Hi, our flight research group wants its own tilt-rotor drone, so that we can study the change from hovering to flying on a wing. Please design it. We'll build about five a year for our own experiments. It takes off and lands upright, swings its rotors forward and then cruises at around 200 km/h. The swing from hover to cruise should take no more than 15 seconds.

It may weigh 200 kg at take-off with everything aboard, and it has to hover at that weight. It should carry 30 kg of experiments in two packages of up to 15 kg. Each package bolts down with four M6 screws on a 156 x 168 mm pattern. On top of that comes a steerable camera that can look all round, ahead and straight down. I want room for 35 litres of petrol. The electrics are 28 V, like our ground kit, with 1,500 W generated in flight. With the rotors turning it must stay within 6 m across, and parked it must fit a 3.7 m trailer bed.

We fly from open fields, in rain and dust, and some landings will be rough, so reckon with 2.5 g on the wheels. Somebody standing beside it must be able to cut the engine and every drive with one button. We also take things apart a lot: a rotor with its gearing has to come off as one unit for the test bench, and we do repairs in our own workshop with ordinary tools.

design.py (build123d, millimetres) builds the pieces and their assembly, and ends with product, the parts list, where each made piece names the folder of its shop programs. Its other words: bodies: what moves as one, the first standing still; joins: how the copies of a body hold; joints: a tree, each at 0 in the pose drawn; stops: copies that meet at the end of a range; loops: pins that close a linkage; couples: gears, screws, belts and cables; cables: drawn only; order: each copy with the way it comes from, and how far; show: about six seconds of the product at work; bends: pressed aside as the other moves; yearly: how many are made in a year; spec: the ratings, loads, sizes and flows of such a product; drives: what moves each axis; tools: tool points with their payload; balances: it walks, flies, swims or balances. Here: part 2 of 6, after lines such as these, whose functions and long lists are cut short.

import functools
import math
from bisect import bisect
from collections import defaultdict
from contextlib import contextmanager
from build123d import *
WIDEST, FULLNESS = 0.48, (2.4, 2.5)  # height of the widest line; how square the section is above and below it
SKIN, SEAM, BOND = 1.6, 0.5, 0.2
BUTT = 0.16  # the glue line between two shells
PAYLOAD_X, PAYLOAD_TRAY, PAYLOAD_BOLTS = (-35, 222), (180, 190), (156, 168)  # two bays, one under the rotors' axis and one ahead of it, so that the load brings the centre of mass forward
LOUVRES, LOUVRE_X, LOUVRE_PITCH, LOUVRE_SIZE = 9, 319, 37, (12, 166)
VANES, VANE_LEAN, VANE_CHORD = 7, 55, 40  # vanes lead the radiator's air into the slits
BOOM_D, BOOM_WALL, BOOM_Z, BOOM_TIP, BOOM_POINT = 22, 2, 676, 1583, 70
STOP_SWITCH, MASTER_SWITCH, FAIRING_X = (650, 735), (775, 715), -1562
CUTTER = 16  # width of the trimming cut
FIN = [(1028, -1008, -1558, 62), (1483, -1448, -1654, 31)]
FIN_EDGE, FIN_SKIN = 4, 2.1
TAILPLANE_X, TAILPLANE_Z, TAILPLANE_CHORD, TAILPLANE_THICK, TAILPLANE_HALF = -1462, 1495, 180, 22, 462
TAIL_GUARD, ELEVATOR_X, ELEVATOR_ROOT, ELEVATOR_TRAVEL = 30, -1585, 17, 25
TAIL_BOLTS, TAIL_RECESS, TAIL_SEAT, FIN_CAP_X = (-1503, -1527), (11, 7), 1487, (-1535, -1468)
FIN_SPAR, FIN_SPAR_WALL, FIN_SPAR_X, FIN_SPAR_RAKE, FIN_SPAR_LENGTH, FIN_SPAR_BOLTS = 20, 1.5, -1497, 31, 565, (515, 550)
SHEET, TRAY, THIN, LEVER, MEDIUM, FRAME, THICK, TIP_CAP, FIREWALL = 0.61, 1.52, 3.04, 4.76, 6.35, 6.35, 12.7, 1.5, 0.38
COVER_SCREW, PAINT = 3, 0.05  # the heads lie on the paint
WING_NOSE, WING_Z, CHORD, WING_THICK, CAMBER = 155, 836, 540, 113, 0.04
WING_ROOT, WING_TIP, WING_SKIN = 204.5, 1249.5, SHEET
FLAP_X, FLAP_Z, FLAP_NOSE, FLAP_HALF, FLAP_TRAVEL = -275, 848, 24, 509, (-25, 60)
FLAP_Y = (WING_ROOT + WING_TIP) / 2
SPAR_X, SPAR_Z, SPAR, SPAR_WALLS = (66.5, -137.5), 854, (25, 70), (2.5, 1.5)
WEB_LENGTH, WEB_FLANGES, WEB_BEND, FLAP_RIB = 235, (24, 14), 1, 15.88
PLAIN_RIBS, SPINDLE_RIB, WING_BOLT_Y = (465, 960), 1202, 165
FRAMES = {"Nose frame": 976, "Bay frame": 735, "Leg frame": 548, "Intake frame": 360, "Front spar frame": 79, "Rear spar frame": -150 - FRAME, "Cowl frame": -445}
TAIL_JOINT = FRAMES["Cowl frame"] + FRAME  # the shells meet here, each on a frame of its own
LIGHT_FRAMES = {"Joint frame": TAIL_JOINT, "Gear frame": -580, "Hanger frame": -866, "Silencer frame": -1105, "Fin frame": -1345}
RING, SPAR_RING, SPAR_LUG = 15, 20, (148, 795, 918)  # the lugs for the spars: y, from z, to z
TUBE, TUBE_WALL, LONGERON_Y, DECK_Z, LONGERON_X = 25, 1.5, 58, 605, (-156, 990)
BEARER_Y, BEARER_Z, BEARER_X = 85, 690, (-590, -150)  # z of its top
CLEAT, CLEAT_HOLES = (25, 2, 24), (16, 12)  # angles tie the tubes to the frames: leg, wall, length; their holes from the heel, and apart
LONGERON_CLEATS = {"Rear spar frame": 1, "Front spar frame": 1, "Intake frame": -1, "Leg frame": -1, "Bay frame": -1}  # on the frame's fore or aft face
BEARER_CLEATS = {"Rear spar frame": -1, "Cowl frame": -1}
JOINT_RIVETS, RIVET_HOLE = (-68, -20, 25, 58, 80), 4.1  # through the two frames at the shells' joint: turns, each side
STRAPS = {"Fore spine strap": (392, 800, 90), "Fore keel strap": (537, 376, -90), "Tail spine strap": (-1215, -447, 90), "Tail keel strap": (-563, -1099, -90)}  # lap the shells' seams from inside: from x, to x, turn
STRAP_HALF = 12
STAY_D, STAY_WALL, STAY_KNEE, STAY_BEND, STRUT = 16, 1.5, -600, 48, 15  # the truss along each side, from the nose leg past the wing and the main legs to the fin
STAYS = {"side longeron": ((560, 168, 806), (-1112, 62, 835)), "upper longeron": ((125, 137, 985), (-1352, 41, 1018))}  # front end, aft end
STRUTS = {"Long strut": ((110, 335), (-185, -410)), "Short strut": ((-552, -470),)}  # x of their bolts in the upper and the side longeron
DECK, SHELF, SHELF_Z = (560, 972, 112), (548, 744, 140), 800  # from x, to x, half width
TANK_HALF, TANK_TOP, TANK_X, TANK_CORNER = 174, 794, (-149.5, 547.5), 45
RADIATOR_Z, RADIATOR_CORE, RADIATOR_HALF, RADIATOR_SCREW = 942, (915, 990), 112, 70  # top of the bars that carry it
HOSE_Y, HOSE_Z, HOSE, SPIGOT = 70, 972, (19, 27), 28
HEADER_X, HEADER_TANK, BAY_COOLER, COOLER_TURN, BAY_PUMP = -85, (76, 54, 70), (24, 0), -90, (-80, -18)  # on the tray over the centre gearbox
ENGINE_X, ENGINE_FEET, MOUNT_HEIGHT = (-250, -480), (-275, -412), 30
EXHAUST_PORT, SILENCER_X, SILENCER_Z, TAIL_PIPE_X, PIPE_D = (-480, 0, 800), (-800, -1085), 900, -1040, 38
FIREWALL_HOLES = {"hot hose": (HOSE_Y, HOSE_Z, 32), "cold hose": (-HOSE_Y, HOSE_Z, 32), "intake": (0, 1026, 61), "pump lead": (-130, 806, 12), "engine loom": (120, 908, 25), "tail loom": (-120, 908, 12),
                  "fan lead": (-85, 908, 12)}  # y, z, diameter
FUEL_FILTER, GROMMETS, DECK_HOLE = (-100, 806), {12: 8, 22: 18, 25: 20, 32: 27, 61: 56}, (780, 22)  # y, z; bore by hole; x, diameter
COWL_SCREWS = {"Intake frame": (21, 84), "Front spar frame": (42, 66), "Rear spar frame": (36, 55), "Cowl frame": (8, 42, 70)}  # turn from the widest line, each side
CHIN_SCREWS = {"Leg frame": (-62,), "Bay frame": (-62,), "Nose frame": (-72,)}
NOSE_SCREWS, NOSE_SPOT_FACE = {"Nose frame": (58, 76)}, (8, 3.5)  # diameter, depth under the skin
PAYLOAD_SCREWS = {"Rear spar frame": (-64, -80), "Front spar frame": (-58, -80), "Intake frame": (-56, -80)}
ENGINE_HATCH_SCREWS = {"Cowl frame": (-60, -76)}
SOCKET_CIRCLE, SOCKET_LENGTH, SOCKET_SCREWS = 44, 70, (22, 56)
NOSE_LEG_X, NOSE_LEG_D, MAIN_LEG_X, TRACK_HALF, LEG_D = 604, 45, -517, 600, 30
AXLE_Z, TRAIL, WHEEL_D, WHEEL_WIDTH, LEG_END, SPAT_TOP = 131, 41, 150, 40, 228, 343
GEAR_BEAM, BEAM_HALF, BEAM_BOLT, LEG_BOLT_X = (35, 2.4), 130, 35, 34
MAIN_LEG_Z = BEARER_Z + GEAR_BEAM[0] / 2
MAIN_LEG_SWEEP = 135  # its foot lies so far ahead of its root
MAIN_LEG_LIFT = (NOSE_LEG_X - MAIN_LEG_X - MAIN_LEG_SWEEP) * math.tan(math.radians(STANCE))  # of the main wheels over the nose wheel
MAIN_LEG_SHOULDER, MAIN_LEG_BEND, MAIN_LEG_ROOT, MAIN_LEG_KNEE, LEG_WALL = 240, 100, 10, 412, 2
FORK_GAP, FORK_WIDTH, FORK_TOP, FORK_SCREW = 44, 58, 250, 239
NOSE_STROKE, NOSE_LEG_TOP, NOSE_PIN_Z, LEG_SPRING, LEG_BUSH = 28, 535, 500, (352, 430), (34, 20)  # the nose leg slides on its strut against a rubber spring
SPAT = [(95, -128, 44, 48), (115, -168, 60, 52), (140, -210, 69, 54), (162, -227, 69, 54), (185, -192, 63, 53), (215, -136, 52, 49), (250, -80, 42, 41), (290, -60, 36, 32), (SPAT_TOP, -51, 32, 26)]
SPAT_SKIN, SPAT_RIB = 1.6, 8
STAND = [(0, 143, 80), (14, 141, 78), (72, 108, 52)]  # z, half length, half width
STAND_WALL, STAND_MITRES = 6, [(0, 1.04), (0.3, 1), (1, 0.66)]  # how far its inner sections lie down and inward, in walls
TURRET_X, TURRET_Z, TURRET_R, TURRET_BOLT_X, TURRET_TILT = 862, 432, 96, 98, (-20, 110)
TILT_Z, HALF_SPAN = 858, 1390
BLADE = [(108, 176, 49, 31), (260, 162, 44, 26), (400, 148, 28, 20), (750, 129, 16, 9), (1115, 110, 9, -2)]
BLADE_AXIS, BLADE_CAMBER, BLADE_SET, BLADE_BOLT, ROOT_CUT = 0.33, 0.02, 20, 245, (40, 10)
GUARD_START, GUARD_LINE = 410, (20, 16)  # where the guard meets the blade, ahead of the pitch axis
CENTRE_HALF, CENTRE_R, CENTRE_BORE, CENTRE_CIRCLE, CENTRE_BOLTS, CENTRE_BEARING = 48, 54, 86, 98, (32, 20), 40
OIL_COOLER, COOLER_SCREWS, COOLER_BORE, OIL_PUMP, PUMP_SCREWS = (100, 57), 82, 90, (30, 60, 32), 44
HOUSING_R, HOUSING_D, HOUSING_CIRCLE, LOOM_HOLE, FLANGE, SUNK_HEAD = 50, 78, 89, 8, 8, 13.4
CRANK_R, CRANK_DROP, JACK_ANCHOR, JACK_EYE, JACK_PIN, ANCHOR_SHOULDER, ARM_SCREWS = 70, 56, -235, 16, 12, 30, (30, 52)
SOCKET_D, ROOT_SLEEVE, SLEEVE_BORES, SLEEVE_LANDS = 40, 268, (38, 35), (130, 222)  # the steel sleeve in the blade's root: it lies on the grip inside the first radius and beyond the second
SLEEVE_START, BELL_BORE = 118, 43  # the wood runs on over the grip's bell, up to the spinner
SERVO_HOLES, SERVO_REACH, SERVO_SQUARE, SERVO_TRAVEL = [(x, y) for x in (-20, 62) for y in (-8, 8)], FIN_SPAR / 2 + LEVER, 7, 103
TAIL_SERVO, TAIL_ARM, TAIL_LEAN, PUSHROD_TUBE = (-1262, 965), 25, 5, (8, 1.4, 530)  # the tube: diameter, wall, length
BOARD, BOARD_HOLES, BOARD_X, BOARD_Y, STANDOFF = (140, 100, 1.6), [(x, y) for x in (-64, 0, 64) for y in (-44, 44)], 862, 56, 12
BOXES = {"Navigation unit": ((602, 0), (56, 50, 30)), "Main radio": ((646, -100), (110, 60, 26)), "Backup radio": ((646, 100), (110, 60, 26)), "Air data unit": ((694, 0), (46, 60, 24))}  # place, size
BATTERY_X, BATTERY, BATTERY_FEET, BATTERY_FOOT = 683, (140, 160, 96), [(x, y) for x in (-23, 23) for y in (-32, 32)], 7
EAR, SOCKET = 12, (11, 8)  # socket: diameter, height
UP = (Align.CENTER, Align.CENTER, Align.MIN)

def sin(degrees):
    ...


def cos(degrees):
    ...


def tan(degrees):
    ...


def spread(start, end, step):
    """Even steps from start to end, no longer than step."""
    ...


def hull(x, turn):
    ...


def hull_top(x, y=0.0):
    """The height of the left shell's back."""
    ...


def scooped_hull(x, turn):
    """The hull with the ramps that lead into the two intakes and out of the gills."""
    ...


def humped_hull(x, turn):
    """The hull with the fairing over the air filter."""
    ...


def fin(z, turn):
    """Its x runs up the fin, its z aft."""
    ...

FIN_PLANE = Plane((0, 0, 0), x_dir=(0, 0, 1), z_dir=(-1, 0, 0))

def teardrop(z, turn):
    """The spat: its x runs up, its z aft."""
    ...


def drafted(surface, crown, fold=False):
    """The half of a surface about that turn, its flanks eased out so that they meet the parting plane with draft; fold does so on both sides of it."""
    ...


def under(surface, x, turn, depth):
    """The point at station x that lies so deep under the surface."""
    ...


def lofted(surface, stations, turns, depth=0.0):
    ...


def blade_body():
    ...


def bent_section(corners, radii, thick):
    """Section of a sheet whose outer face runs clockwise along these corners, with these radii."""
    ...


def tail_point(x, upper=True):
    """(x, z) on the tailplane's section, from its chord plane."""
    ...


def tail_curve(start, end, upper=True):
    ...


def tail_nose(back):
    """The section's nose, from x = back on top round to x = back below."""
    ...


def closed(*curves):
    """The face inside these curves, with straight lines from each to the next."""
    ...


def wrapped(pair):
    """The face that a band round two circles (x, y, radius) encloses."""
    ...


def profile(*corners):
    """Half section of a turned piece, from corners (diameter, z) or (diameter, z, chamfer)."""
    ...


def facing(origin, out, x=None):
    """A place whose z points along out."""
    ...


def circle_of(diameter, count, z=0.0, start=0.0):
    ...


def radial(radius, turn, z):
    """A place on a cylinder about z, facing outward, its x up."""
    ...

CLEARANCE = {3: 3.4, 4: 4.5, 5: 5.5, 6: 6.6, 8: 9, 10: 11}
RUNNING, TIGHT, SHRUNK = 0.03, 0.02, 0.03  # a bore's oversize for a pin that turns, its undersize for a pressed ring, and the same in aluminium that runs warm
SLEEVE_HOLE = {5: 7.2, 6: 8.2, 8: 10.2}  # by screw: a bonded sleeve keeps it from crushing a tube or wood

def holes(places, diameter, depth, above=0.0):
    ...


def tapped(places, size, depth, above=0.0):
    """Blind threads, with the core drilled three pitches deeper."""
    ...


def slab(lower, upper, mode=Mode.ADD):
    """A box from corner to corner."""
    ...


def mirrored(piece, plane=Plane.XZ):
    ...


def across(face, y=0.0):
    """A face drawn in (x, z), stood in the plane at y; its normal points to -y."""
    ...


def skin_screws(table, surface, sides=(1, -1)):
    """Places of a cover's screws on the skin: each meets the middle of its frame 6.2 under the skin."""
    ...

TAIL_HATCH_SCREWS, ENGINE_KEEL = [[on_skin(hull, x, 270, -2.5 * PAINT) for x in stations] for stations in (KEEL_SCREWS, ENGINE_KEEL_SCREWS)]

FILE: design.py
# ---------------------------------------------------------------- blades and control surfaces

def guard_plan(gap):
    """The part of the blade's plan that the guard takes."""
    (inner, outer), tip = GUARD_LINE, BLADE[-1][0] + 5
    plan = Face(Wire.make_polygon([(GUARD_START + gap, inner + gap), (tip, outer + gap), (tip, 90), (GUARD_START + gap, 90)]))
    return plan.fillet_2d(CUTTER / 2 + 0.5 - gap, [plan.vertices().sort_by_distance((0, 0, 0))[0]])


def blade_corner():
    """The root's trailing corner, cut away to pass the nacelle."""
    root, (along, behind) = BLADE[0][0], ROOT_CUT
    return Face(Wire.make_polygon([(root - 1, -behind), (root - 1, -140), (root + along, -140), (root, -behind)]))


BOLT_SEAT, BOLT_RECESS = SOCKET_D / 2 - 0.05, 18  # the blade bolt's head and nut lie on the root's sleeve


@functools.cache
def make_right_blade():
    with BuildPart() as part:
        add(blade_body())
        extrude(guard_plan(0), 80, both=True, mode=Mode.SUBTRACT)
        extrude(blade_corner(), 80, both=True, mode=Mode.SUBTRACT)
        holes([facing((BLADE[0][0], 0, 0), (-1, 0, 0))], SOCKET_D, ROOT_SLEEVE + 1 - BLADE[0][0])
        holes([facing((BLADE[0][0], 0, 0), (-1, 0, 0))], BELL_BORE, SLEEVE_START - BLADE[0][0])
        for floor, diameter in ((ROOT_SLEEVE + 1, SOCKET_D), (SLEEVE_START, BELL_BORE)):
            with Locations(facing((floor, 0, 0), (1, 0, 0))):
                Cone(diameter / 2, 0, diameter / 2 / tan(59), align=UP, mode=Mode.SUBTRACT)  # the drill's point
        holes([Pos(BLADE_BOLT, 0, 40)], BOLT_RECESS, 80)
    return part.part


def make_left_blade():
    return mirrored(make_right_blade())


@functools.cache
def make_right_blade_guard():
    """Takes the rain and sand, and is the nose weight that brings the blade's mass ahead of its pitch axis, against flutter."""
    with BuildPart() as part:
        add(blade_body())
        extrude(guard_plan(0.05), 80, both=True, mode=Mode.INTERSECT)
    return part.part


def make_left_blade_guard():
    return mirrored(make_right_blade_guard())


def flaperon_bend():
    """In (x, z) from the hinge: one sheet, from the trailing edge round the nose and back."""
    hinge, edges, runs = Vector(FLAP_X, FLAP_Z), [], []
    for side in (1, -1):
        edges.append(Vector(WING_NOSE - CHORD, WING_Z + side * (SHEET + 0.05)) - hinge)
        runs.append((-edges[-1]).normalized().rotate(Axis.Z, side * math.degrees(math.asin(FLAP_NOSE / edges[-1].length))))
    ahead = (runs[0] + runs[1]).normalized()
    corners = [edge + run * (FLAP_NOSE - edge.dot(ahead)) / run.dot(ahead) for edge, run in zip(edges, runs)]
    return [edges[0], *corners, edges[1]], [FLAP_NOSE - 0.3] * 2


HORN_FOOT, HORN_POCKET = (-38, -8, 8), 5  # the flaperon horn's foot: from, to and top, from the hinge


def horn_pocket():
    with BuildSketch() as slot:
        with Locations((sum(HORN_FOOT[:2]) / 2, 0)):
            SlotCenterToCenter(HORN_FOOT[1] - HORN_FOOT[0] + 1, HORN_POCKET)
    return slot.sketch


def make_flaperon():
    """Bonded to its four ribs, and along its trailing edge."""
    with BuildPart() as part:
        extrude(across(bent_section(*flaperon_bend(), SHEET)), FLAP_HALF, both=True)
        extrude(horn_pocket(), -30, mode=Mode.SUBTRACT)
    return part.part


def make_flaperon_rib():
    """One at each end carries a bush, and two hold the horn between them.."""
    (upper, *_, lower), _ = flaperon_bend()
    with BuildSketch() as face:
        add(wrapped([(0, 0, FLAP_NOSE - SHEET - 0.1), (*tuple((upper + lower) / 2 * 0.8)[:2], (FLAP_NOSE - SHEET) * 0.2 - 0.06)]))
        circles([(0, 0)], 10.1)
    return rib_from(face.sketch, FLAP_RIB)


ELEVATOR_NOSE = round(tail_point(ELEVATOR_X).Y - 0.3, 1)
TAIL_CORE = (TAILPLANE_X - TAIL_GUARD, ELEVATOR_X + ELEVATOR_NOSE + 3)
HORN_SLOT = (-1540, 20.4)  # for the elevator's pushrod and hinges: front end and width


def horn_slot():
    with BuildSketch() as slot:
        with Locations((HORN_SLOT[0], 0)):
            RectangleRounded(50, HORN_SLOT[1], 4, align=(Align.MAX, Align.CENTER))
    return slot.face()


TAIL_SLEEVE = TAILPLANE_Z + TAIL_RECESS[1] - TAIL_SEAT


def make_tailplane():
    (front, back), seat = TAIL_CORE, TAIL_SEAT - TAILPLANE_Z
    with BuildPart() as part:
        extrude(across(closed(tail_curve(back, front), tail_curve(front, back, False))), TAILPLANE_HALF, both=True)
        slab((front + 1, -16, seat), (back - 1, 16, -20), Mode.SUBTRACT)
        extrude(horn_slot(), 20, both=True, mode=Mode.SUBTRACT)
        holes([Pos(x, 0, 20) for x in TAIL_BOLTS], SLEEVE_HOLE[5], 40)
        holes([Pos(x, 0, 20) for x in TAIL_BOLTS], TAIL_RECESS[0], 20 - TAIL_RECESS[1])
    return part.part


def make_tailplane_guard():
    """The tailplane's leading edge, in hardwood."""
    with BuildPart() as part:
        extrude(across(closed(tail_nose(TAIL_CORE[0] + 0.1))), TAILPLANE_HALF, both=True)
        slab((TAIL_CORE[0], -16, TAIL_SEAT - TAILPLANE_Z), (TAILPLANE_X, 16, -20), Mode.SUBTRACT)
    return part.part


ELEVATOR_HALF = (TAILPLANE_HALF - 0.4 - ELEVATOR_ROOT) / 2


def make_elevator():
    """One half; x from the hinge. Its bore at +y takes the torque shaft."""
    hinge, edge = Vector(ELEVATOR_X, 0), TAILPLANE_X - TAILPLANE_CHORD
    top, bottom = Vector(cos(97), sin(97)) * ELEVATOR_NOSE, Vector(cos(-97), sin(-97)) * ELEVATOR_NOSE
    upper = Edge.make_spline([*(tail_point(x) - hinge for x in spread(edge, ELEVATOR_X - 20, 14)), top])
    lower = Edge.make_spline([bottom, *(tail_point(x, False) - hinge for x in spread(ELEVATOR_X - 20, edge, 14))])
    with BuildPart() as part:
        extrude(across(closed(upper, Edge.make_three_point_arc(top, (ELEVATOR_NOSE, 0), bottom), lower)), ELEVATOR_HALF, both=True)
        holes([facing((0, ELEVATOR_HALF, 0), (0, 1, 0))], 8, 46)
        holes([facing((0, -ELEVATOR_HALF, 0), (0, -1, 0))], 4, 20)
    return part.part


def make_horn_fairing():
    """Covers the slot over the elevator's horn."""
    with BuildPart() as fairing:
        for inset, mode in ((0, Mode.ADD), (1.6, Mode.SUBTRACT)):
            with BuildSketch(Plane.XY.offset(7.8 - inset)):
                with Locations((FAIRING_X, 0)):
                    RectangleRounded(58 - 2 * inset, 28 - 2 * inset, 12 - inset)
            with BuildSketch(Plane.XY.offset(24 - inset)):
                with Locations((FAIRING_X, 0)):
                    RectangleRounded(34 - 2 * inset, 18 - 2 * inset, 8 - inset)
            loft(mode=mode)
        extrude(Pos(0, 0, 0.1) * across(closed(tail_curve(FAIRING_X - 40, FAIRING_X + 40), tail_curve(FAIRING_X + 40, FAIRING_X - 40, False))), 20, both=True, mode=Mode.SUBTRACT)
    return fairing.part


# ---------------------------------------------------------------- spats and stands

@functools.cache
def spat_body(depth):
    """The left half of a spat, and a little more; its origin lies on the floor under the leg."""
    past = 12 + depth
    turns = spread(-90 - past, 66, 9)[:-1] + spread(66, 90 + past, 4)
    return FIN_PLANE.location * lofted(drafted(teardrop, 0), spread(SPAT[0][0] - 8 - depth, SPAT_TOP + 8 + depth, 9), turns, depth)


SPAT_PORTS = [(-TRAIL, AXLE_Z, 18), (0, FORK_SCREW, 14)]  # x, z, diameter: they reach the axle and the fork's screw


@functools.cache
def make_left_spat():
    with BuildPart() as half:
        add(spat_body(0))
        slab((-300, BUTT / 2, SPAT[0][0]), (100, 100, SPAT_TOP), Mode.INTERSECT)
        add(spat_body(SPAT_SKIN), mode=Mode.SUBTRACT)
        for x, z, diameter in SPAT_PORTS:
            holes([facing((x, 80, z), (0, 1, 0))], diameter, 60)
    return half.part


def make_right_spat():
    return mirrored(make_left_spat())


def make_spat_core():
    """Two ribs on a sleeve carry the spat's halves."""
    with BuildPart() as core:
        for z in (FORK_TOP, SPAT_TOP - SPAT_RIB):
            slab((-45, 0, z), (50, 50, z + SPAT_RIB))
        add(spat_body(SPAT_SKIN + 0.1), mode=Mode.INTERSECT)
        slab((-14, FORK_WIDTH / 2 + 0.2, FORK_SCREW - 10), (14, FORK_WIDTH / 2 + 4, FORK_TOP))
        holes([facing((0, FORK_WIDTH, FORK_SCREW), (0, 1, 0))], 10.4, FORK_WIDTH)
        mirror(about=Plane.XZ)
        with Locations((0, 0, FORK_TOP)):
            Cylinder(LEG_D / 2 + 3, SPAT_TOP - FORK_TOP, align=UP)
        holes([Pos(0, 0, SPAT_TOP)], LEG_D + 0.4, SPAT_TOP - FORK_TOP)
    return core.part


def stand_body(depth):
    with BuildPart() as stand:
        for (z, length, width), (down, inward) in zip(STAND, STAND_MITRES):
            with BuildSketch(Plane.XY.offset(z - down * depth)):
                Ellipse(length - inward * depth, width - inward * depth)
        loft(ruled=True)
        with Locations(facing((0, 0, AXLE_Z + 0.1), (0, 1, 0))):
            Torus((WHEEL_D - WHEEL_WIDTH) / 2, WHEEL_WIDTH / 2 + 0.3 + depth, mode=Mode.SUBTRACT)  # cradles the tyre
        fillet(stand.faces().sort_by(Axis.Z)[-1].edges(), STAND_WALL + 1 - depth)
    return stand.part


def make_wheel_stand():
    with BuildPart() as stand:
        add(stand_body(0))
        add(stand_body(STAND_WALL), mode=Mode.SUBTRACT)
    return stand.part


# ---------------------------------------------------------------- fuselage structure

def rectangle(left, right, low, high, mode=Mode.ADD, corner=0.0):
    with Locations(((left + right) / 2, (low + high) / 2)):
        RectangleRounded(abs(right - left), high - low, corner, mode=mode) if corner else Rectangle(abs(right - left), high - low, mode=mode)


def circles(centres, diameter, mode=Mode.SUBTRACT):
    with Locations(*centres):
        Circle(diameter / 2, mode=mode)


def inside_skin(surface, stations, depth, inset=0.0):
    """The outline, in (y, z), that lies so deep under the skin at all of these stations."""
    middle = (surface(stations[0], 90) + surface(stations[0], 270)) / 2
    middle, points = Vector(0, middle.Z), []
    for turn in range(-90, 270, 3):
        point = min((Vector(p.Y, p.Z) for p in (under(surface, x, turn, depth) for x in stations)), key=lambda p: (p - middle).length)
        points.append(point - (point - middle).normalized() * inset)
    return Face(Wire([Edge.make_spline(points, periodic=True)]))


def frame_place(name):
    """Aft face and thickness."""
    return (FRAMES[name], FRAME) if name in FRAMES else (LIGHT_FRAMES[name], THIN)


def frame_face(name, windows, ring=RING):
    """A frame that is bonded to the skin all round; each window reaches from one height to another."""
    x, thick = frame_place(name)
    with BuildSketch() as openings:
        for low, high in windows:
            rectangle(-250, 250, low, high)
        add(inside_skin(scooped_hull, (x, x + thick), SKIN, ring), mode=Mode.INTERSECT)
    with BuildSketch() as face:
        add(inside_skin(scooped_hull, (x, x + thick), SKIN + BOND / 2))
        add(openings.sketch, mode=Mode.SUBTRACT)
    return face.sketch


def stay_point(name, x):
    """(y, z) of a left longeron of the truss at that station."""
    (_, y, z), (end, u, v) = STAYS[name]
    share = max((x - STAY_KNEE) / (end - STAY_KNEE), 0)
    return Vector(y + (u - y) * share, z + (v - z) * share)


def stay_seats(name):
    """Pads and seats for the longerons of the truss. A frame of the tail slides on from aft, so its seats are slots."""
    x, thick = frame_place(name)
    middle, radius = Vector(0, hull(x, 0).Z), STAY_D / 2 + 0.15
    with BuildSketch() as pads:
        seats = []
        for stay, (front, end) in STAYS.items():
            if end[0] < x < front[0]:
                seat, entry = stay_point(stay, x + thick + 0.5), stay_point(stay, end[0] - 3)
                rim = seat + (seat - middle).normalized() * 50
                for side in (1, -1):
                    add(wrapped([(side * seat.X, seat.Y, radius + 5), (side * rim.X, rim.Y, radius + 5)]))
                    seats.append([(side * point.X, point.Y, radius) for point in (seat, entry)])
        add(inside_skin(scooped_hull, (x, x + thick), SKIN + 2), mode=Mode.INTERSECT)
    return pads.sketch, [wrapped(pair) if x < STAY_KNEE else Pos(*pair[0][:2]) * Face(Wire.make_circle(radius)) for pair in seats]


CLEATED = {"Longeron": (LONGERON_CLEATS, LONGERON_Y, DECK_Z), "Engine bearer": (BEARER_CLEATS, BEARER_Y, BEARER_Z)}
CLEAT_BOLT = facing((CLEAT_HOLES[0], CLEAT[1], 0), (0, 1, 0))
CLEAT_SCREWS = [facing((CLEAT[1], CLEAT_HOLES[0], side * CLEAT_HOLES[1] / 2), (1, 0, 0)) for side in (1, -1)]


def cleat_place(tube, frame, side=1):
    """In the corner outboard of the tube; its x runs along the tube and its y along the frame."""
    faces, y, top = CLEATED[tube]
    way = faces[frame]
    x = FRAMES[frame] + (FRAME if way > 0 else -FIREWALL * (frame == "Rear spar frame"))
    return facing((x, side * (y + TUBE / 2), top - TUBE / 2), (0, 0, way * side), (way, 0, 0))


def cleat_holes(frame, tubes=CLEATED):
    """(y, z) of the cleats' screws in a frame."""
    places = [cleat_place(tube, frame, side) * screw for tube in tubes if frame in CLEATED[tube][0] for side in (1, -1) for screw in CLEAT_SCREWS]
    return [(place.position.Y, place.position.Z) for place in places]


def cleat_bolts(tube):
    return [facing(((cleat_place(tube, frame) * CLEAT_BOLT).position.X, TUBE / 2, 0), (0, 1, 0)) for frame in CLEATED[tube][0]]


def make_cleat():
    leg, wall, length = CLEAT
    with BuildPart() as cleat:
        with BuildSketch():
            rectangle(0, leg, 0, wall)
            rectangle(0, wall, 0, leg)
        extrude(amount=length / 2, both=True)
        holes([CLEAT_BOLT], CLEARANCE[5], wall)
        holes(CLEAT_SCREWS, CLEARANCE[4], wall)
    return cleat.part


def strap_height(x, turn):
    """Of a strap's outer face, whose edges lie on the glue line."""
    shell, edge = drafted(hull, 0), turn
    for _ in range(8):
        point = under(shell, x, edge, SKIN + BOND / 2)
        edge += math.degrees((point.Y - STRAP_HALF) / (point.Z - hull(x, 0).Z))
    return point.Z


def strap_bends(name):
    start, end, turn = STRAPS[name]
    points = [Vector(x, strap_height(x, turn)) for x in spread(start, end, 60)]
    corners = [points[0], *(b for a, b, c in zip(points, points[1:], points[2:]) if (b - a).get_angle(c - b) > 0.25), points[-1]]
    return corners, [500] * (len(corners) - 2)


def strap(name):
    with BuildPart() as part:
        extrude(across(bent_section(*strap_bends(name), SHEET)), STRAP_HALF, both=True)
    return part.part


def make_fore_spine_strap():
    return strap("Fore spine strap")


def make_fore_keel_strap():
    return strap("Fore keel strap")


def make_tail_spine_strap():
    return strap("Tail spine strap")


def make_tail_keel_strap():
    return strap("Tail keel strap")


def frame_from(name, face):
    """The frame in its place, with its seats for the truss and flats for the straps, and tapped for the cleats' and the covers' screws."""
    x, thick = frame_place(name)
    with BuildSketch() as plate:
        add(face)
        if x < STAYS["side longeron"][0][0]:
            pads, seats = stay_seats(name)
            add(pads)
            add(seats, mode=Mode.SUBTRACT)
        for start, end, turn in STRAPS.values():
            if min(start, end) < x < max(start, end):
                heights = [strap_height(face, turn) for face in (x, x + thick)]
                rectangle(-80, 80, *((min(heights) - 1.2, 1200) if turn > 0 else (400, max(heights) + 1.2)), Mode.SUBTRACT)
        if cleat_holes(name):
            circles(cleat_holes(name), 4)
        if name in ("Cowl frame", "Joint frame"):
            circles(joint_rivets(), RIVET_HOLE)
        if "spar" in name:
            for side in (1, -1):  # passes the root ribs
                rectangle(side * (WING_ROOT - 7), side * 250, *SPAR_LUG[1:], Mode.SUBTRACT)
    with BuildPart() as frame:
        extrude(Plane.YZ.offset(x).location * plate.sketch, thick, dir=(1, 0, 0))
        for table in (COWL_SCREWS, CHIN_SCREWS, NOSE_SCREWS, PAYLOAD_SCREWS, ENGINE_HATCH_SCREWS):
            if name in table:
                tapped(skin_screws({name: table[name]}, hull), COVER_SCREW, 8.7)
    return frame.part


def joint_rivets():
    points = [under(hull, TAIL_JOINT, turn, SKIN + RING / 2 + 0.3) for turn in JOINT_RIVETS]
    return [(side * point.Y, point.Z) for point in points for side in (1, -1)]


def tube_seats(y, top, open_top=False):
    for side in (1, -1):
        rectangle(side * y - TUBE / 2 - 0.15, side * y + TUBE / 2 + 0.15, top - TUBE - 0.15, top + (1 if open_top else 0.15), Mode.SUBTRACT)


def closed_seats():
    """The frame reaches over the longerons, which the nose leg pushes up."""
    for side in (1, -1):
        rectangle(side * LONGERON_Y - TUBE, side * LONGERON_Y + TUBE, DECK_Z - 7, DECK_Z + 12, corner=6)
    tube_seats(LONGERON_Y, DECK_Z)


def bar_holes(z, stations):
    """Lighten the bar that carries a pair of tubes."""
    circles([(y, z) for y in {side * y for y in stations for side in (1, -1)}], 22)


def tank_opening():
    rectangle(-TANK_HALF - 0.3, TANK_HALF + 0.3, DECK_Z, TANK_TOP + 0.3, Mode.SUBTRACT, TANK_CORNER)


def spar_lugs():
    """Webs for the wing bolts."""
    inner, low, high = SPAR_LUG
    for side in (1, -1):
        rectangle(side * inner, side * (WING_ROOT - 7), low, high + 10)
        rectangle(side * inner, side * WING_ROOT, low - SPAR_RING, low)
    circles([(side * WING_BOLT_Y, SPAR_Z) for side in (1, -1)], CLEARANCE[8])


KEEL = (400, DECK_Z - TUBE - 14)  # the window under the longerons
RADIATOR_WINDOWS = [(TANK_TOP + 16, RADIATOR_Z - 16), (RADIATOR_Z, 1200)]
KEEL_BAR = (KEEL[1] + DECK_Z) / 2


def socket_screws():
    return [facing((FRAMES["Nose frame"] + FRAME, 0, BOOM_Z), (1, 0, 0), (0, 0, 1)) * place for place in circle_of(SOCKET_CIRCLE, 4, start=45)]


def make_nose_frame():
    with BuildSketch() as face:
        add(frame_face("Nose frame", [KEEL, (DECK_Z, BOOM_Z - 30), (BOOM_Z + 30, 1200)]))
        closed_seats()
        circles([(0, BOOM_Z)], 20)
        circles([(side * 75, BOOM_Z) for side in (1, -1)], 36)
    with BuildPart() as frame:
        add(frame_from("Nose frame", face.sketch))
        holes(socket_screws(), 4, FRAME)
        holes(skin_screws(NOSE_SCREWS, hull), *NOSE_SPOT_FACE)
    return frame.part


def shelf_frame(name):
    with BuildSketch() as face:
        add(frame_face(name, [KEEL, (DECK_Z, SHELF_Z - 20), (SHELF_Z, 1200)]))
        bar_holes(KEEL_BAR, (0, 28, 108))
        if FRAMES[name] < DECK[0]:
            closed_seats()
        else:
            tube_seats(LONGERON_Y, DECK_Z, True)
    return frame_from(name, face.sketch)


def make_bay_frame():
    return shelf_frame("Bay frame")


def make_leg_frame():
    return shelf_frame("Leg frame")


def make_intake_frame():
    with BuildSketch() as face:
        add(frame_face("Intake frame", [KEEL, *RADIATOR_WINDOWS]))
        tank_opening()
        tube_seats(LONGERON_Y, DECK_Z, True)
        bar_holes(KEEL_BAR, (0, 28, 108, 136))
    with BuildPart() as frame:
        add(frame_from("Intake frame", face.sketch))
        holes([facing((FRAMES["Intake frame"] + FRAME, side * RADIATOR_SCREW, RADIATOR_Z - 8), (1, 0, 0)) for side in (1, -1)], CLEARANCE[5], FRAME)
    return frame.part


TRAY_HALF = 110
TRAY_SCREWS = [Pos(FRAMES[name] + FRAME / 2, side * (TRAY_HALF - 6), RADIATOR_Z) for name in ("Front spar frame", "Rear spar frame") for side in (1, -1)]


def spar_frame(name, face):
    with BuildPart() as frame:
        add(frame_from(name, face))
        holes(TRAY_SCREWS, COVER_SCREW, 16)
    return frame.part


def make_front_spar_frame():
    with BuildSketch() as face:
        add(frame_face("Front spar frame", [KEEL, *RADIATOR_WINDOWS], SPAR_RING))
        spar_lugs()
        tank_opening()
        tube_seats(LONGERON_Y, DECK_Z, True)
        bar_holes(KEEL_BAR, (0, 28, 108, 136))
        circles([(side * RADIATOR_SCREW, RADIATOR_Z - 8) for side in (1, -1)], CLEARANCE[5])
    return spar_frame("Front spar frame", face.sketch)


BEARER_BAR = (BEARER_Z - TUBE - 11, BEARER_Z + 11)


def make_rear_spar_frame():
    with BuildSketch() as face:
        add(frame_face("Rear spar frame", [KEEL, (DECK_Z, BEARER_BAR[0]), (BEARER_BAR[1], RADIATOR_Z - 16), RADIATOR_WINDOWS[1]], SPAR_RING))
        bar_holes(KEEL_BAR, (0, 28, 108))
        bar_holes(sum(BEARER_BAR) / 2, (16, 48, 136, 164))
        spar_lugs()
        closed_seats()
        tube_seats(BEARER_Y, BEARER_Z)
    return spar_frame("Rear spar frame", face.sketch)


def make_firewall():
    x, (inner, low, high) = FRAMES["Rear spar frame"] - FIREWALL, SPAR_LUG
    with BuildPart() as wall:
        with BuildSketch(Plane.YZ.offset(x)):
            add(inside_skin(humped_hull, (x,), SKIN + 1))
            for side in (1, -1):
                rectangle(side * (WING_ROOT - 3), side * 250, low, high, Mode.SUBTRACT)
            circles([(side * WING_BOLT_Y, SPAR_Z) for side in (1, -1)], CLEARANCE[8])
            tube_seats(BEARER_Y, BEARER_Z)
            circles(cleat_holes("Rear spar frame", ["Engine bearer"]), CLEARANCE[4])
            circles([(0, TILT_Z)], 24)
            circles([(side * y, z) for (_, y, z), _ in STAYS.values() for side in (1, -1)], STAY_D + 0.3)
            circles([FUEL_FILTER], 10.2)
            for y, z, diameter in FIREWALL_HOLES.values():
                circles([(y, z)], diameter)
        extrude(amount=FIREWALL)
    return wall.part


def bearer_frame(name):
    with BuildSketch() as face:
        add(frame_face(name, [(400, BEARER_BAR[0]), (BEARER_BAR[1], 1200)]))
        bar_holes(sum(BEARER_BAR) / 2, (16, 48))
        tube_seats(BEARER_Y, BEARER_Z)
    return frame_from(name, face.sketch)


def make_cowl_frame():
    return bearer_frame("Cowl frame")


def make_joint_frame():
    return bearer_frame("Joint frame")


def make_gear_frame():
    return bearer_frame("Gear frame")


SERVO_PLATE = (935, 1045, 40)  # from z, to z, height of its tabs


def servo_plate_slot():
    middle = TAIL_SERVO[1] + 10
    rectangle(SERVO_REACH - LEVER - 0.1, SERVO_REACH + 0.1, middle - SERVO_PLATE[2] / 2 - 0.1, middle + SERVO_PLATE[2] / 2 + 0.1, Mode.SUBTRACT)


SHIELD_R, SHIELD_GAP, SHIELD_TABS, SHIELD_TAB = 72, 36, (55, 125, 190), 5  # the heat shield: its gap to each side of the tail pipe, and its tabs, as turns from there


def shield_holes():
    circles([((SHIELD_R - SHEET / 2) * cos(turn), SILENCER_Z + (SHIELD_R - SHEET / 2) * sin(turn)) for turn in SHIELD_TABS], SHIELD_TAB + 0.2)


def make_hanger_frame():
    """Carries the silencer's front end in a band of basalt cloth."""
    with BuildSketch() as face:
        add(frame_face("Hanger frame", [(400, 1200)], 10))
        with BuildSketch(mode=Mode.PRIVATE) as spokes:
            rectangle(-250, 250, SILENCER_Z - 7, SILENCER_Z + 7)
            add(inside_skin(hull, (LIGHT_FRAMES["Hanger frame"],), SKIN + 5), mode=Mode.INTERSECT)
        add(spokes.sketch)
        circles([(0, SILENCER_Z)], 2 * SHIELD_R + 12, Mode.ADD)
        circles([(0, SILENCER_Z)], SILENCER_D + 2 * WRAP + 0.1)
        shield_holes()
    return frame_from("Hanger frame", face.sketch)


def make_silencer_frame():
    with BuildSketch() as face:
        add(frame_face("Silencer frame", [(400, SILENCER_Z - 22), (1010, 1200)]))
        circles([(0, SILENCER_Z)], CLEARANCE[8])
        circles([(side * 80, 955) for side in (1, -1)], 44)
        circles([(side * 40, SILENCER_Z + 16) for side in (1, -1)], 40)
        shield_holes()
        servo_plate_slot()
    return frame_from("Silencer frame", face.sketch)


def make_fin_frame():
    with BuildSketch() as face:
        add(frame_face("Fin frame", [(1008, 1200)]))
        circles([(-20, 972)], 36)
        servo_plate_slot()
    return frame_from("Fin frame", face.sketch)


def fin_spar_place(along=0.0):
    """On the fin spar's axis, so far down from its top; x runs down the spar and z to the left."""
    down = Vector(sin(FIN_SPAR_RAKE), 0, -cos(FIN_SPAR_RAKE))
    return facing(Vector(FIN_SPAR_X, 0, TAIL_SEAT - THICK) + down * along, (0, 1, 0), down)


def make_servo_plate():
    """Carries the elevator's servo and the foot of the fin spar; x and z as in the aircraft."""
    (low, high, tab), aft, fore = SERVO_PLATE, LIGHT_FRAMES["Fin frame"], LIGHT_FRAMES["Silencer frame"]
    x, z = TAIL_SERVO
    with BuildSketch() as face:
        rectangle(aft + THIN, fore, low, high)
        rectangle(aft, fore + THIN, z + 10 - tab / 2, z + 10 + tab / 2)
        add(wrapped([(x, z, 10), (x + 40, z - 40, 10)]), mode=Mode.SUBTRACT)  # the servo slides out toward the hatch
        circles([(x + u, z + v) for u, v in SERVO_HOLES], CLEARANCE[4])
        circles([(fin_spar_place(s).position.X, fin_spar_place(s).position.Z) for s in FIN_SPAR_BOLTS], CLEARANCE[5])
        circles([(aft + 48, high - 34), (fore - 42, low + 55)], 44)
    with BuildPart() as plate:
        extrude(across(face.sketch), LEVER / 2, both=True)
    return plate.part


def keel_rail(aft, fore, screws):
    """Joins two frames along the belly, and takes a hatch's screws."""
    points = [under(hull, x, 270, SKIN + BOND) for x in spread(aft, fore, 30)]
    with BuildPart() as rail:
        extrude(across(closed(Edge.make_spline([(p.X, p.Z) for p in points]), Edge.make_spline([(p.X, p.Z + RING - 1) for p in reversed(points)]))), FRAME / 2, both=True)
        holes(screws, COVER_SCREW, 20)
    return rail.part


def make_keel_rail():
    return keel_rail(LIGHT_FRAMES["Fin frame"] + THIN, LIGHT_FRAMES["Silencer frame"], TAIL_HATCH_SCREWS)


def make_engine_keel():
    return keel_rail(TAIL_JOINT + THIN, FRAMES["Rear spar frame"] - FIREWALL, ENGINE_KEEL)


def box_tube(width, height, wall, start, end):
    """A square tube along x."""
    with BuildPart() as tube:
        with BuildSketch(Plane.YZ.offset(start)):
            Rectangle(width, height)
            Rectangle(width - 2 * wall, height - 2 * wall, mode=Mode.SUBTRACT)
        extrude(amount=end - start)
    return tube.part


def make_fin_spar():
    with BuildPart() as spar:
        add(box_tube(FIN_SPAR, FIN_SPAR, FIN_SPAR_WALL, -FIN_SPAR, FIN_SPAR_LENGTH))
        split(bisect_by=Plane((0, 0, 0), z_dir=(cos(FIN_SPAR_RAKE), sin(FIN_SPAR_RAKE), 0)))
        holes([Pos(s, 0, FIN_SPAR / 2) for s in FIN_SPAR_BOLTS], SLEEVE_HOLE[5], FIN_SPAR)
    return spar.part


def make_fin_cap():
    """Closes the fin and seats the tailplane."""
    points = [under(fin, FIN[1][0], turn, FIN_SKIN + BOND) for turn in spread(-70, 40, 10)]
    with BuildPart() as cap:
        with BuildSketch(Plane.XY.offset(TAIL_SEAT - THICK)):
            add(closed(Edge.make_spline([(-p.Z, p.Y) for p in points]), Edge.make_spline([(-p.Z, -p.Y) for p in reversed(points)])))
            rectangle(*FIN_CAP_X, -20, 20, Mode.INTERSECT)
            circles([(x, 0) for x in TAIL_BOLTS], 5)
        extrude(amount=THICK)
    return cap.part

LEG_BOLTS = [(NOSE_LEG_X + x, y) for x in (-LEG_BOLT_X, LEG_BOLT_X) for y in (-LONGERON_Y, LONGERON_Y)]
TURRET_BOLTS = [(TURRET_X + x, y) for x in (-TURRET_BOLT_X, TURRET_BOLT_X) for y in (-LONGERON_Y, LONGERON_Y)]
BOARD_POSTS = [(BOARD_X + x, side * BOARD_Y + y) for side in (1, -1) for x, y in BOARD_HOLES]
BATTERY_SCREWS = [(BATTERY_X + x, y) for x, y in BATTERY_FEET]
TRAY_RIVETS = [(side * PAYLOAD_BOLTS[0] / 2, y) for side in (1, -1) for y in (-LONGERON_Y, LONGERON_Y)]
CLINCH_HOLE = 6.4


def box_screws(name):
    (x, y), (length, _, _) = BOXES[name]
    return [(x + side * (length + EAR) / 2, y) for side in (1, -1)]


def make_longeron():
    with BuildPart() as tube:
        add(box_tube(TUBE, TUBE, TUBE_WALL, *LONGERON_X))
        holes([Pos(x, 0, TUBE / 2) for x, y in LEG_BOLTS if y > 0], SLEEVE_HOLE[6], TUBE)
        holes([Pos(x, 0, TUBE / 2) for x, y in TURRET_BOLTS if y > 0] + cleat_bolts("Longeron"), SLEEVE_HOLE[5], TUBE)
        holes([facing((middle + x, 0, -TUBE / 2), (0, 0, -1)) for middle in PAYLOAD_X for x, y in TRAY_RIVETS if y > 0], RIVET_HOLE, TUBE_WALL)
    return tube.part


CONTROLLER_X = -205


def make_engine_bearer():
    with BuildPart() as tube:
        add(box_tube(TUBE, TUBE, TUBE_WALL, *BEARER_X))
        holes([Pos(x, 0, TUBE / 2) for x in ENGINE_FEET], SLEEVE_HOLE[8], TUBE)
        holes([Pos(MAIN_LEG_X, 0, TUBE / 2)], SLEEVE_HOLE[6], TUBE)
        holes([Pos(CONTROLLER_X, 0, TUBE / 2), *cleat_bolts("Engine bearer")], SLEEVE_HOLE[5], TUBE)
    return tube.part


def stay_path(name):
    """Corners of a longeron of the truss, in the plane of its bend."""
    front, end = STAYS[name]
    return [(front[0], 0), (STAY_KNEE, 0), (end[0], math.dist(front[1:], end[1:]))]


def stay_roll(name):
    """The turn about x that lays a right longeron's bend toward the tail."""
    (_, y, z), (_, u, v) = STAYS[name]
    return -math.degrees(math.atan2(y - u, v - z))


def stay(name, hand):
    bolts = [pair[name == "side longeron"] for pairs in STRUTS.values() for pair in pairs]
    with BuildPart() as tube:
        add(bent_tube(stay_path(name), STAY_BEND, STAY_D, STAY_WALL))
        holes([Rot(-hand * stay_roll(name), 0, 0) * facing((x, STAY_D / 2, 0), (0, 1, 0)) for x in bolts], SLEEVE_HOLE[5], STAY_D)
    return tube.part


def make_right_side_longeron():
    return stay("side longeron", 1)


def make_left_side_longeron():
    return stay("side longeron", -1)


def make_right_upper_longeron():
    return stay("upper longeron", 1)


def make_left_upper_longeron():
    return stay("upper longeron", -1)


def strut_ends(pair):
    """The two bolts of a right strut, which lies between the longerons."""
    (_, inner, high), (_, outer, low) = STAYS["upper longeron"][0], STAYS["side longeron"][0]
    return [Vector(x, -(inner + outer) / 2, z) for x, z in zip(pair, (high, low))]


def strut(name):
    top, foot = strut_ends(STRUTS[name][0])
    span = (foot - top).length
    with BuildPart() as tube:
        add(box_tube(STRUT, STRUT, STAY_WALL, -12, round(span) + 12))
        holes([Pos(x, 0, STRUT / 2) for x in (0, span)], SLEEVE_HOLE[5], STRUT)
    return tube.part


def make_long_strut():
    return strut("Long strut")


def make_short_strut():
    return strut("Short strut")


def make_payload_tray():
    """Riveted under the longerons; a payload is bolted to its corners."""
    length, width = PAYLOAD_TRAY
    with BuildPart() as tray:
        with BuildSketch():
            for side in (1, -1):
                rectangle(side * length / 2, side * (PAYLOAD_BOLTS[0] - length / 2), -width / 2, width / 2, corner=6)
                rectangle(-length / 2, length / 2, side * LONGERON_Y - 5, side * LONGERON_Y + 5)
            with GridLocations(*PAYLOAD_BOLTS, 2, 2):
                Circle(CLEARANCE[6] / 2, mode=Mode.SUBTRACT)
            circles(TRAY_RIVETS, RIVET_HOLE)
        extrude(amount=-THIN)
    return tray.part


HEADER_SCREWS = [Pos(HEADER_X + side * 24, HOSE_Y) for side in (1, -1)]


def make_cooler_tray():
    """Carries the header tank, and the centre gearbox's oil pump and cooler, whose fan draws its air over the gear case."""
    aft, fore = FRAMES["Rear spar frame"], FRAMES["Front spar frame"] + FRAME
    with BuildPart() as tray:
        with BuildSketch():
            rectangle(aft + 0.1, fore - 0.1, -TRAY_HALF, TRAY_HALF)
            rectangle(aft + 16, fore - 16, -TRAY_HALF - 10, -56, Mode.SUBTRACT, 8)
            rectangle(HEADER_X + 44, fore - 16, 56, TRAY_HALF + 10, Mode.SUBTRACT, 8)
            rectangle(aft + 16, BAY_PUMP[0] - 20, -42, 36, Mode.SUBTRACT, 8)
            circles([BAY_COOLER], COOLER_BORE)
            circles(oil_screws(BAY_COOLER, BAY_PUMP) + HEADER_SCREWS, CLEARANCE[4])
            circles([(place.position.X, place.position.Y) for place in TRAY_SCREWS], CLEARANCE[COVER_SCREW])
        extrude(amount=-TRAY)
    return tray.part


# The duct from the radiator to the louvres; a foam strip seals its edge to the cowl, and is not drawn
DUCT_GAP, DUCT_LAP = SKIN + 1.5, 12


def duct_edge(points):
    """Points (x, y) under the cowl."""
    return [Vector(x, y, hull_top(x, abs(y)) - DUCT_GAP * 1.15) for x, y in points]


def vane_place(k):
    """A vane's top lies at its origin, under the aft edge of its louvre; its x runs across the aircraft and its y up the vane."""
    x = LOUVRE_X - LOUVRE_PITCH * k - LOUVRE_SIZE[0] / 2
    return facing(duct_edge([(x, 0)])[0], (sin(VANE_LEAN), 0, cos(VANE_LEAN)), (0, 1, 0))


VANE_DROOP, VANE_TAB, VANE_TAB_DOWN = 35, 15, 49


def make_louvre_vane():
    top = [(y, -VANE_DROOP * abs(y / RADIATOR_HALF) ** FULLNESS[0]) for y in spread(-RADIATOR_HALF, RADIATOR_HALF, 16)]
    with BuildPart() as vane:
        with BuildSketch():
            add(closed(Edge.make_spline(top), Edge.make_spline([(y, z / 2 - VANE_CHORD) for y, z in reversed(top)])))
            for side in (1, -1):
                rectangle(side * (RADIATOR_HALF - 1), side * (RADIATOR_HALF + 2), -VANE_TAB_DOWN - VANE_TAB / 2, -VANE_TAB_DOWN + VANE_TAB / 2)
        extrude(amount=SHEET / 2, both=True)
    return vane.part


def make_duct_side():
    (aft, fore), low = RADIATOR_X, RADIATOR_CORE[1] - DUCT_LAP
    top = [(point.X, point.Z) for point in duct_edge((x, RADIATOR_HALF + 1) for x in spread(aft + 0.3, fore - 0.3, 40))]
    with BuildSketch() as face:
        add(closed(Edge.make_spline(top), Edge.make_line((fore - 0.3, low), (aft + 0.3, low))))
        for k in range(VANES):
            tab = (vane_place(k) * Pos(0, -VANE_TAB_DOWN)).position
            with Locations((tab.X, tab.Z)):
                Rectangle(VANE_TAB + 0.2, SHEET + 0.1, rotation=-VANE_LEAN, mode=Mode.SUBTRACT)
    return rib_from(face.sketch, SHEET)


def duct_wall(x):
    top = [(point.Y, point.Z) for point in duct_edge((x, y) for y in spread(-RADIATOR_HALF, RADIATOR_HALF, 16))]
    with BuildPart() as wall:
        extrude(Plane.YZ.offset(x).location * closed(Edge.make_spline(top), Edge.make_line((RADIATOR_HALF, RADIATOR_CORE[1]), (-RADIATOR_HALF, RADIATOR_CORE[1]))), SHEET / 2, both=True)
    return wall.part


def make_rear_duct_wall():
    return duct_wall(RADIATOR_X[0] + 2)


def make_front_duct_wall():
    return duct_wall(RADIATOR_X[1] - 2)


def make_deck():
    """Carries the battery and both boards."""
    aft, fore, half = DECK
    with BuildPart() as deck:
        with BuildSketch():
            rectangle(aft, fore, -half, half, corner=6)
            circles(LEG_BOLTS, CLEARANCE[6])
            circles(TURRET_BOLTS, CLINCH_HOLE)
            circles(BOARD_POSTS, 4.2)
            circles(BATTERY_SCREWS, CLEARANCE[5])
            circles([(NOSE_LEG_X, 0)], 64)
            circles([(BATTERY_X, 0)], 44)
            circles([(DECK_HOLE[0], 0)], DECK_HOLE[1])
            for x in (-32, 32):
                for y, width in ((0, 76), (-LONGERON_Y - 31, 26), (LONGERON_Y + 31, 26)):
                    rectangle(BOARD_X + x - 23, BOARD_X + x + 23, y - width / 2, y + width / 2, Mode.SUBTRACT, 6)
            for side in (1, -1):
                rectangle(aft - 10, DECK_HOLE[0], side * half - 38, side * half + 38, Mode.SUBTRACT, 6)
        extrude(amount=THIN)
    return deck.part


def make_shelf():
    """Carries the radios and the sensors."""
    aft, fore, half = SHELF
    with BuildPart() as shelf:
        with BuildSketch():
            rectangle(aft, fore, -half, half, corner=6)
            circles([point for name in BOXES for point in box_screws(name)], 3)
            circles([((aft + fore) / 2 + 3, side * 50) for side in (1, -1)], 30)
            for (x, y), (length, width, _) in BOXES.values():
                rectangle(x - length / 2 + 3, x + length / 2 - 3, y - width / 2 + 5, y + width / 2 - 5, Mode.SUBTRACT, 6)
        extrude(amount=THIN)
    return shelf.part


BOOM_START = FRAMES["Nose frame"] + FRAME + FLANGE
BOOM_HOSES, STATIC_PORTS = {"pitot": (-4, 8), "static": (5.5, 5)}, 1360  # the hoses are bonded in the socket's floor, and the boom's bore is the static chamber: height, diameter; x


def make_boom_socket():
    with BuildPart() as socket:
        revolve(profile((0, 0), (56, 0, 0.5), (56, 6, 0.5), (32, 6), (32, SOCKET_LENGTH, 1), (BOOM_D + 0.1, SOCKET_LENGTH, 0.5), (BOOM_D + 0.1, FLANGE), (0, FLANGE)))
        for height, diameter in BOOM_HOSES.values():
            holes([Pos(height, 0, FLANGE)], diameter, FLANGE)
        holes(circle_of(SOCKET_CIRCLE, 4, 6, 45), CLEARANCE[4], 6)
        holes([radial(16, 0, z) for z in SOCKET_SCREWS], 5, 8)
    return socket.part


def make_air_data_boom():
    with BuildPart() as boom:
        with BuildSketch():
            Circle(BOOM_D / 2)
            Circle(BOOM_D / 2 - BOOM_WALL, mode=Mode.SUBTRACT)
        extrude(amount=BOOM_TIP - BOOM_POINT - BOOM_START)
        holes([radial(BOOM_D / 2, turn, STATIC_PORTS - BOOM_START) for turn in (0, 90)], 1.5, BOOM_D)
    return boom.part


def make_pitot_tip():
    spigot = BOOM_D - 2 * BOOM_WALL - 0.1
    with BuildPart() as tip:
        revolve(profile((8, -12), (spigot, -12, 1), (spigot, 0), (BOOM_D, 0), (BOOM_D, 8), (16, 42), (5, BOOM_POINT), (3, BOOM_POINT), (3, BOOM_POINT - 20), (8, BOOM_POINT - 20)))  # the pitot hose is bonded in its bore
    return tip.part


# ---------------------------------------------------------------- exhaust

PIPE_WALL, PIPE_BEND, PIPE_RISE, PIPE_LEAD, FLANGE_SCREWS, WRAP = 1.2, 114, 42, 100, 64, 4


def exhaust_path():
    """Corners of the pipe's centre line in (x, z), from the port to the silencer."""
    x, _, z = EXHAUST_PORT
    return [(x, z), (x - PIPE_LEAD, z), (x - PIPE_LEAD - (SILENCER_Z - z) / tan(PIPE_RISE), SILENCER_Z), (SILENCER_X[0] - 15, SILENCER_Z)]


def bent_tube(corners, radius, diameter, wall):
    """A tube along corners in (x, z)."""
    with BuildPart() as tube:
        with BuildLine(Plane.XZ):
            path = FilletPolyline(*corners, radius=radius)
        start, ahead = Vector(corners[0][0], 0, corners[0][1]), Vector(corners[1][0], 0, corners[1][1])
        with BuildSketch(Plane(start, z_dir=ahead - start)):
            Circle(diameter / 2)
            Circle(diameter / 2 - wall, mode=Mode.SUBTRACT)
        sweep()
    return tube.part


def make_exhaust_pipe():
    return bent_tube(exhaust_path(), PIPE_BEND, PIPE_D, PIPE_WALL)


def make_exhaust_flange():
    with BuildPart() as flange:
        with BuildSketch():
            add(wrapped([(0, 0, PIPE_D / 2 + 8), (FLANGE_SCREWS / 2, 0, 11)]))
            add(wrapped([(0, 0, PIPE_D / 2 + 8), (-FLANGE_SCREWS / 2, 0, 11)]))
            circles([(0, 0)], PIPE_D + 0.2)
            circles([(side * FLANGE_SCREWS / 2, 0) for side in (1, -1)], CLEARANCE[6])
        extrude(amount=THIN)
    return flange.part


TAIL_PIPE_Y, SHROUD, SILENCER_D = (50, 215), (64, 0.8, 64, 165), 110  # the shroud: diameter, wall, from y, to y


def make_tail_pipe():
    with BuildPart() as pipe:
        with BuildSketch():
            Circle(PIPE_D / 2)
            Circle(PIPE_D / 2 - PIPE_WALL, mode=Mode.SUBTRACT)
        extrude(amount=TAIL_PIPE_Y[1] - TAIL_PIPE_Y[0])
    return pipe.part


def make_pipe_shroud():
    """Keeps the tail pipe's heat off the skin."""
    diameter, wall, start, end = SHROUD
    return make_ring(diameter - 2 * wall, diameter, end - start)


SHIELD_X = (LIGHT_FRAMES["Silencer frame"] + THIN + 0.1, LIGHT_FRAMES["Hanger frame"] - 0.1)


def make_heat_shield():
    """Rolled round the silencer; its tabs sit in the frame at each end. z runs forward, x to the left."""
    length, tab = SHIELD_X[1] - SHIELD_X[0], math.degrees(SHIELD_TAB / SHIELD_R)

    def wall(start, end, turn):
        return Rot(0, 0, turn) * profile((2 * (SHIELD_R - SHEET), start), (2 * SHIELD_R, start), (2 * SHIELD_R, end), (2 * (SHIELD_R - SHEET), end))

    with BuildPart() as shield:
        revolve(wall(0, length, SHIELD_GAP), revolution_arc=360 - 2 * SHIELD_GAP)
        for turn in SHIELD_TABS:
            revolve(wall(-THIN - 1, length + THIN + 1, turn - tab / 2), revolution_arc=tab)
    return shield.part


# ---------------------------------------------------------------- landing gear

LEG_PLATE_Z, LOWER_BUSH = DECK_Z - TUBE - THICK, LEG_SPRING[1] + 10


def make_leg_plate():
    with BuildPart() as plate:
        with BuildSketch():
            RectangleRounded(2 * LEG_BOLT_X + 18, 2 * LONGERON_Y + TUBE, 8)
            circles([(0, 0)], LEG_D + 0.2)
            circles([(x - NOSE_LEG_X, y) for x, y in LEG_BOLTS], 6)
            circles([(0, side * 47) for side in (1, -1)], 24)
        extrude(amount=THICK)
    return plate.part


def make_leg_washer():
    with BuildPart() as washer:
        with BuildSketch():
            Circle(NOSE_LEG_D / 2)
            circles([(0, 0)], 13.5)
        extrude(amount=LEVER)
    return washer.part


def make_nose_leg():
    """Its z is the height over the floor."""
    floor, bore = LEG_SPRING[0], LEG_BUSH[0] - TIGHT
    with BuildPart() as leg:
        revolve(profile((22, LEG_END), (LEG_D, LEG_END, 1), (LEG_D, SPAT_TOP + 1), (NOSE_LEG_D, SPAT_TOP + 1, 2), (NOSE_LEG_D, NOSE_LEG_TOP, 0.5), (bore, NOSE_LEG_TOP, 0.5), (bore, LOWER_BUSH), (32, LOWER_BUSH),
                        (32, floor), (0, floor), (0, floor - 40), (22, floor - 40)))
        holes([facing((0, LEG_D, FORK_SCREW), (0, 1, 0))], CLEARANCE[6], 2 * LEG_D)
        holes([facing((0, LEG_D, NOSE_PIN_Z), (0, 1, 0))], 8 - TIGHT, 2 * LEG_D)
    return leg.part


def strut_slot():
    with BuildSketch(Plane.XZ) as slot:
        with Locations((0, NOSE_PIN_Z + NOSE_STROKE / 2 + 0.5)):
            SlotCenterToCenter(NOSE_STROKE + 1, 8.05, rotation=90)
    return slot.sketch.face()


def make_nose_strut():
    """The leg's pin runs in its slot, and keeps the wheel straight."""
    top, collar, foot = LEG_PLATE_Z + THICK - 1, NOSE_LEG_TOP + NOSE_STROKE, LEG_SPRING[1]
    with BuildPart() as part:
        revolve(profile((0, foot), (LEG_D - 0.05, foot, 1), (LEG_D - 0.05, collar), (NOSE_LEG_D, collar, 0.5), (NOSE_LEG_D, LEG_PLATE_Z, 0.5), (LEG_D, LEG_PLATE_Z), (LEG_D, top, 1),
                        (12, top), (12, top - 26), (10.2, top - 26), (10.2, top - 32), (0, top - 32)))
        extrude(strut_slot(), LEG_D, both=True, mode=Mode.SUBTRACT)
    return part.part


def bent_line(corners, radius):
    """Straights and bends along corners in space."""
    edges, last = [], corners[0]
    for before, corner, after in zip(corners, corners[1:], corners[2:]):
        run, turn = (corner - before).normalized(), (after - corner).normalized()
        reach = radius * tan(run.get_angle(turn) / 2)
        edges += [Edge.make_line(last, corner - run * reach), Edge.make_tangent_arc(corner - run * reach, run, corner + turn * reach)]
        last = corner + turn * reach
    return [*edges, Edge.make_line(last, corners[-1])]


def main_leg_path():
    """Corners of the right leg's centre line: outward from the middle of the aircraft, forward, and height."""
    return [*(Vector(x, 0, MAIN_LEG_Z) for x in (MAIN_LEG_ROOT, MAIN_LEG_SHOULDER)), *(Vector(TRACK_HALF, MAIN_LEG_SWEEP, z + MAIN_LEG_LIFT) for z in (MAIN_LEG_KNEE, LEG_END))]


def make_right_main_leg():
    with BuildPart() as leg:
        with BuildLine():
            add(bent_line(main_leg_path(), MAIN_LEG_BEND))
        with BuildSketch(Plane(main_leg_path()[0], z_dir=(1, 0, 0))):
            Circle(LEG_D / 2)
            Circle(LEG_D / 2 - LEG_WALL, mode=Mode.SUBTRACT)
        sweep()
        holes([Pos(x, 0, MAIN_LEG_Z + LEG_D) for x in (BEAM_BOLT, BEARER_Y)], CLEARANCE[6], 2 * LEG_D)
        holes([facing((TRACK_HALF + LEG_D, MAIN_LEG_SWEEP, FORK_SCREW + MAIN_LEG_LIFT), (1, 0, 0))], CLEARANCE[6], 2 * LEG_D)
    return leg.part


def make_left_main_leg():
    return mirrored(make_right_main_leg())


def make_gear_beam():
    size, wall = GEAR_BEAM
    with BuildPart() as beam:
        add(box_tube(size, size, wall, -BEAM_HALF, BEAM_HALF))
        holes([Pos(side * x, 0, size / 2) for x in (BEAM_BOLT, BEARER_Y) for side in (1, -1)], CLEARANCE[6], size)
    return beam.part


FORK_CROWN = AXLE_Z + WHEEL_D / 2 + 6


def fork_gap():
    with BuildSketch() as gap:
        rectangle(-FORK_GAP / 2, FORK_GAP / 2, AXLE_Z - 22, FORK_CROWN, corner=8.5)
    return Plane.YZ.location * gap.face()


def make_wheel_fork():
    """Its origin lies on the floor under the leg."""
    with BuildPart() as fork:
        with BuildSketch(Plane.XZ):
            add(wrapped([(-TRAIL, AXLE_Z, 12), (0, FORK_CROWN + 6, 20)]))
            rectangle(-20, 20, FORK_CROWN + 6, FORK_TOP)
        extrude(amount=FORK_WIDTH / 2, both=True)
        extrude(fork_gap(), 80, both=True, mode=Mode.SUBTRACT)
        holes([Pos(0, 0, FORK_TOP)], LEG_D + 0.2, FORK_TOP - LEG_END)
        holes([facing((-TRAIL, FORK_WIDTH / 2, AXLE_Z), (0, 1, 0))], 8.2, FORK_WIDTH)
        holes([facing((0, FORK_WIDTH / 2, FORK_SCREW), (0, 1, 0))], CLEARANCE[6], FORK_WIDTH / 2)
        holes([facing((0, -FORK_WIDTH / 2, FORK_SCREW), (0, -1, 0))], 6, FORK_WIDTH / 2)
    return fork.part


# ---------------------------------------------------------------- wing structure

RIB_DEPTH, RIB_END, RIB_FLANGE = WING_SKIN + 0.15, -245, 9
RIB_BAYS = {"nose": (87, 134), "middle": (-116, -58), "rear": (-236, -158)}
HOUSING_TURNS = [60 * k - CRANK_DROP for k in range(6)]
LOOM = (HOUSING_CIRCLE / 2 * cos(90 - CRANK_DROP), TILT_Z + HOUSING_CIRCLE / 2 * sin(90 - CRANK_DROP))
HOUSING_SCREWS = [(HOUSING_CIRCLE / 2 * cos(turn), TILT_Z + HOUSING_CIRCLE / 2 * sin(turn)) for turn in HOUSING_TURNS]
SERVO_RIB = FLAP_Y - SERVO_REACH + MEDIUM / 2
RIBS = [(WING_ROOT + THICK - MEDIUM / 2, MEDIUM), (PLAIN_RIBS[0], THIN), (SERVO_RIB, MEDIUM), (PLAIN_RIBS[1], THIN), (SPINDLE_RIB, MEDIUM)]  # middle, thickness


def spar(wall, diameter, places):
    """A spar along x, with its bolt holes, and holes at places about the drive's axis."""
    (width, depth), height = SPAR, TILT_Z - SPAR_Z
    with BuildPart() as tube:
        add(box_tube(width, depth, wall, -WING_TIP, WING_TIP))
        holes([facing((side * WING_BOLT_Y, width / 2, 0), (0, 1, 0)) for side in (1, -1)], SLEEVE_HOLE[8], width)
        holes([facing((x, width / 2, height + z), (0, 1, 0)) for x, z in places], diameter, width)
    return tube.part


def make_front_spar():
    y, z = CENTRE_BOLTS
    return spar(SPAR_WALLS[0], SLEEVE_HOLE[6], [(u * y, v * z) for u in (1, -1) for v in (1, -1)])


def make_rear_spar():
    return spar(SPAR_WALLS[1], 22, [(0, 0)])
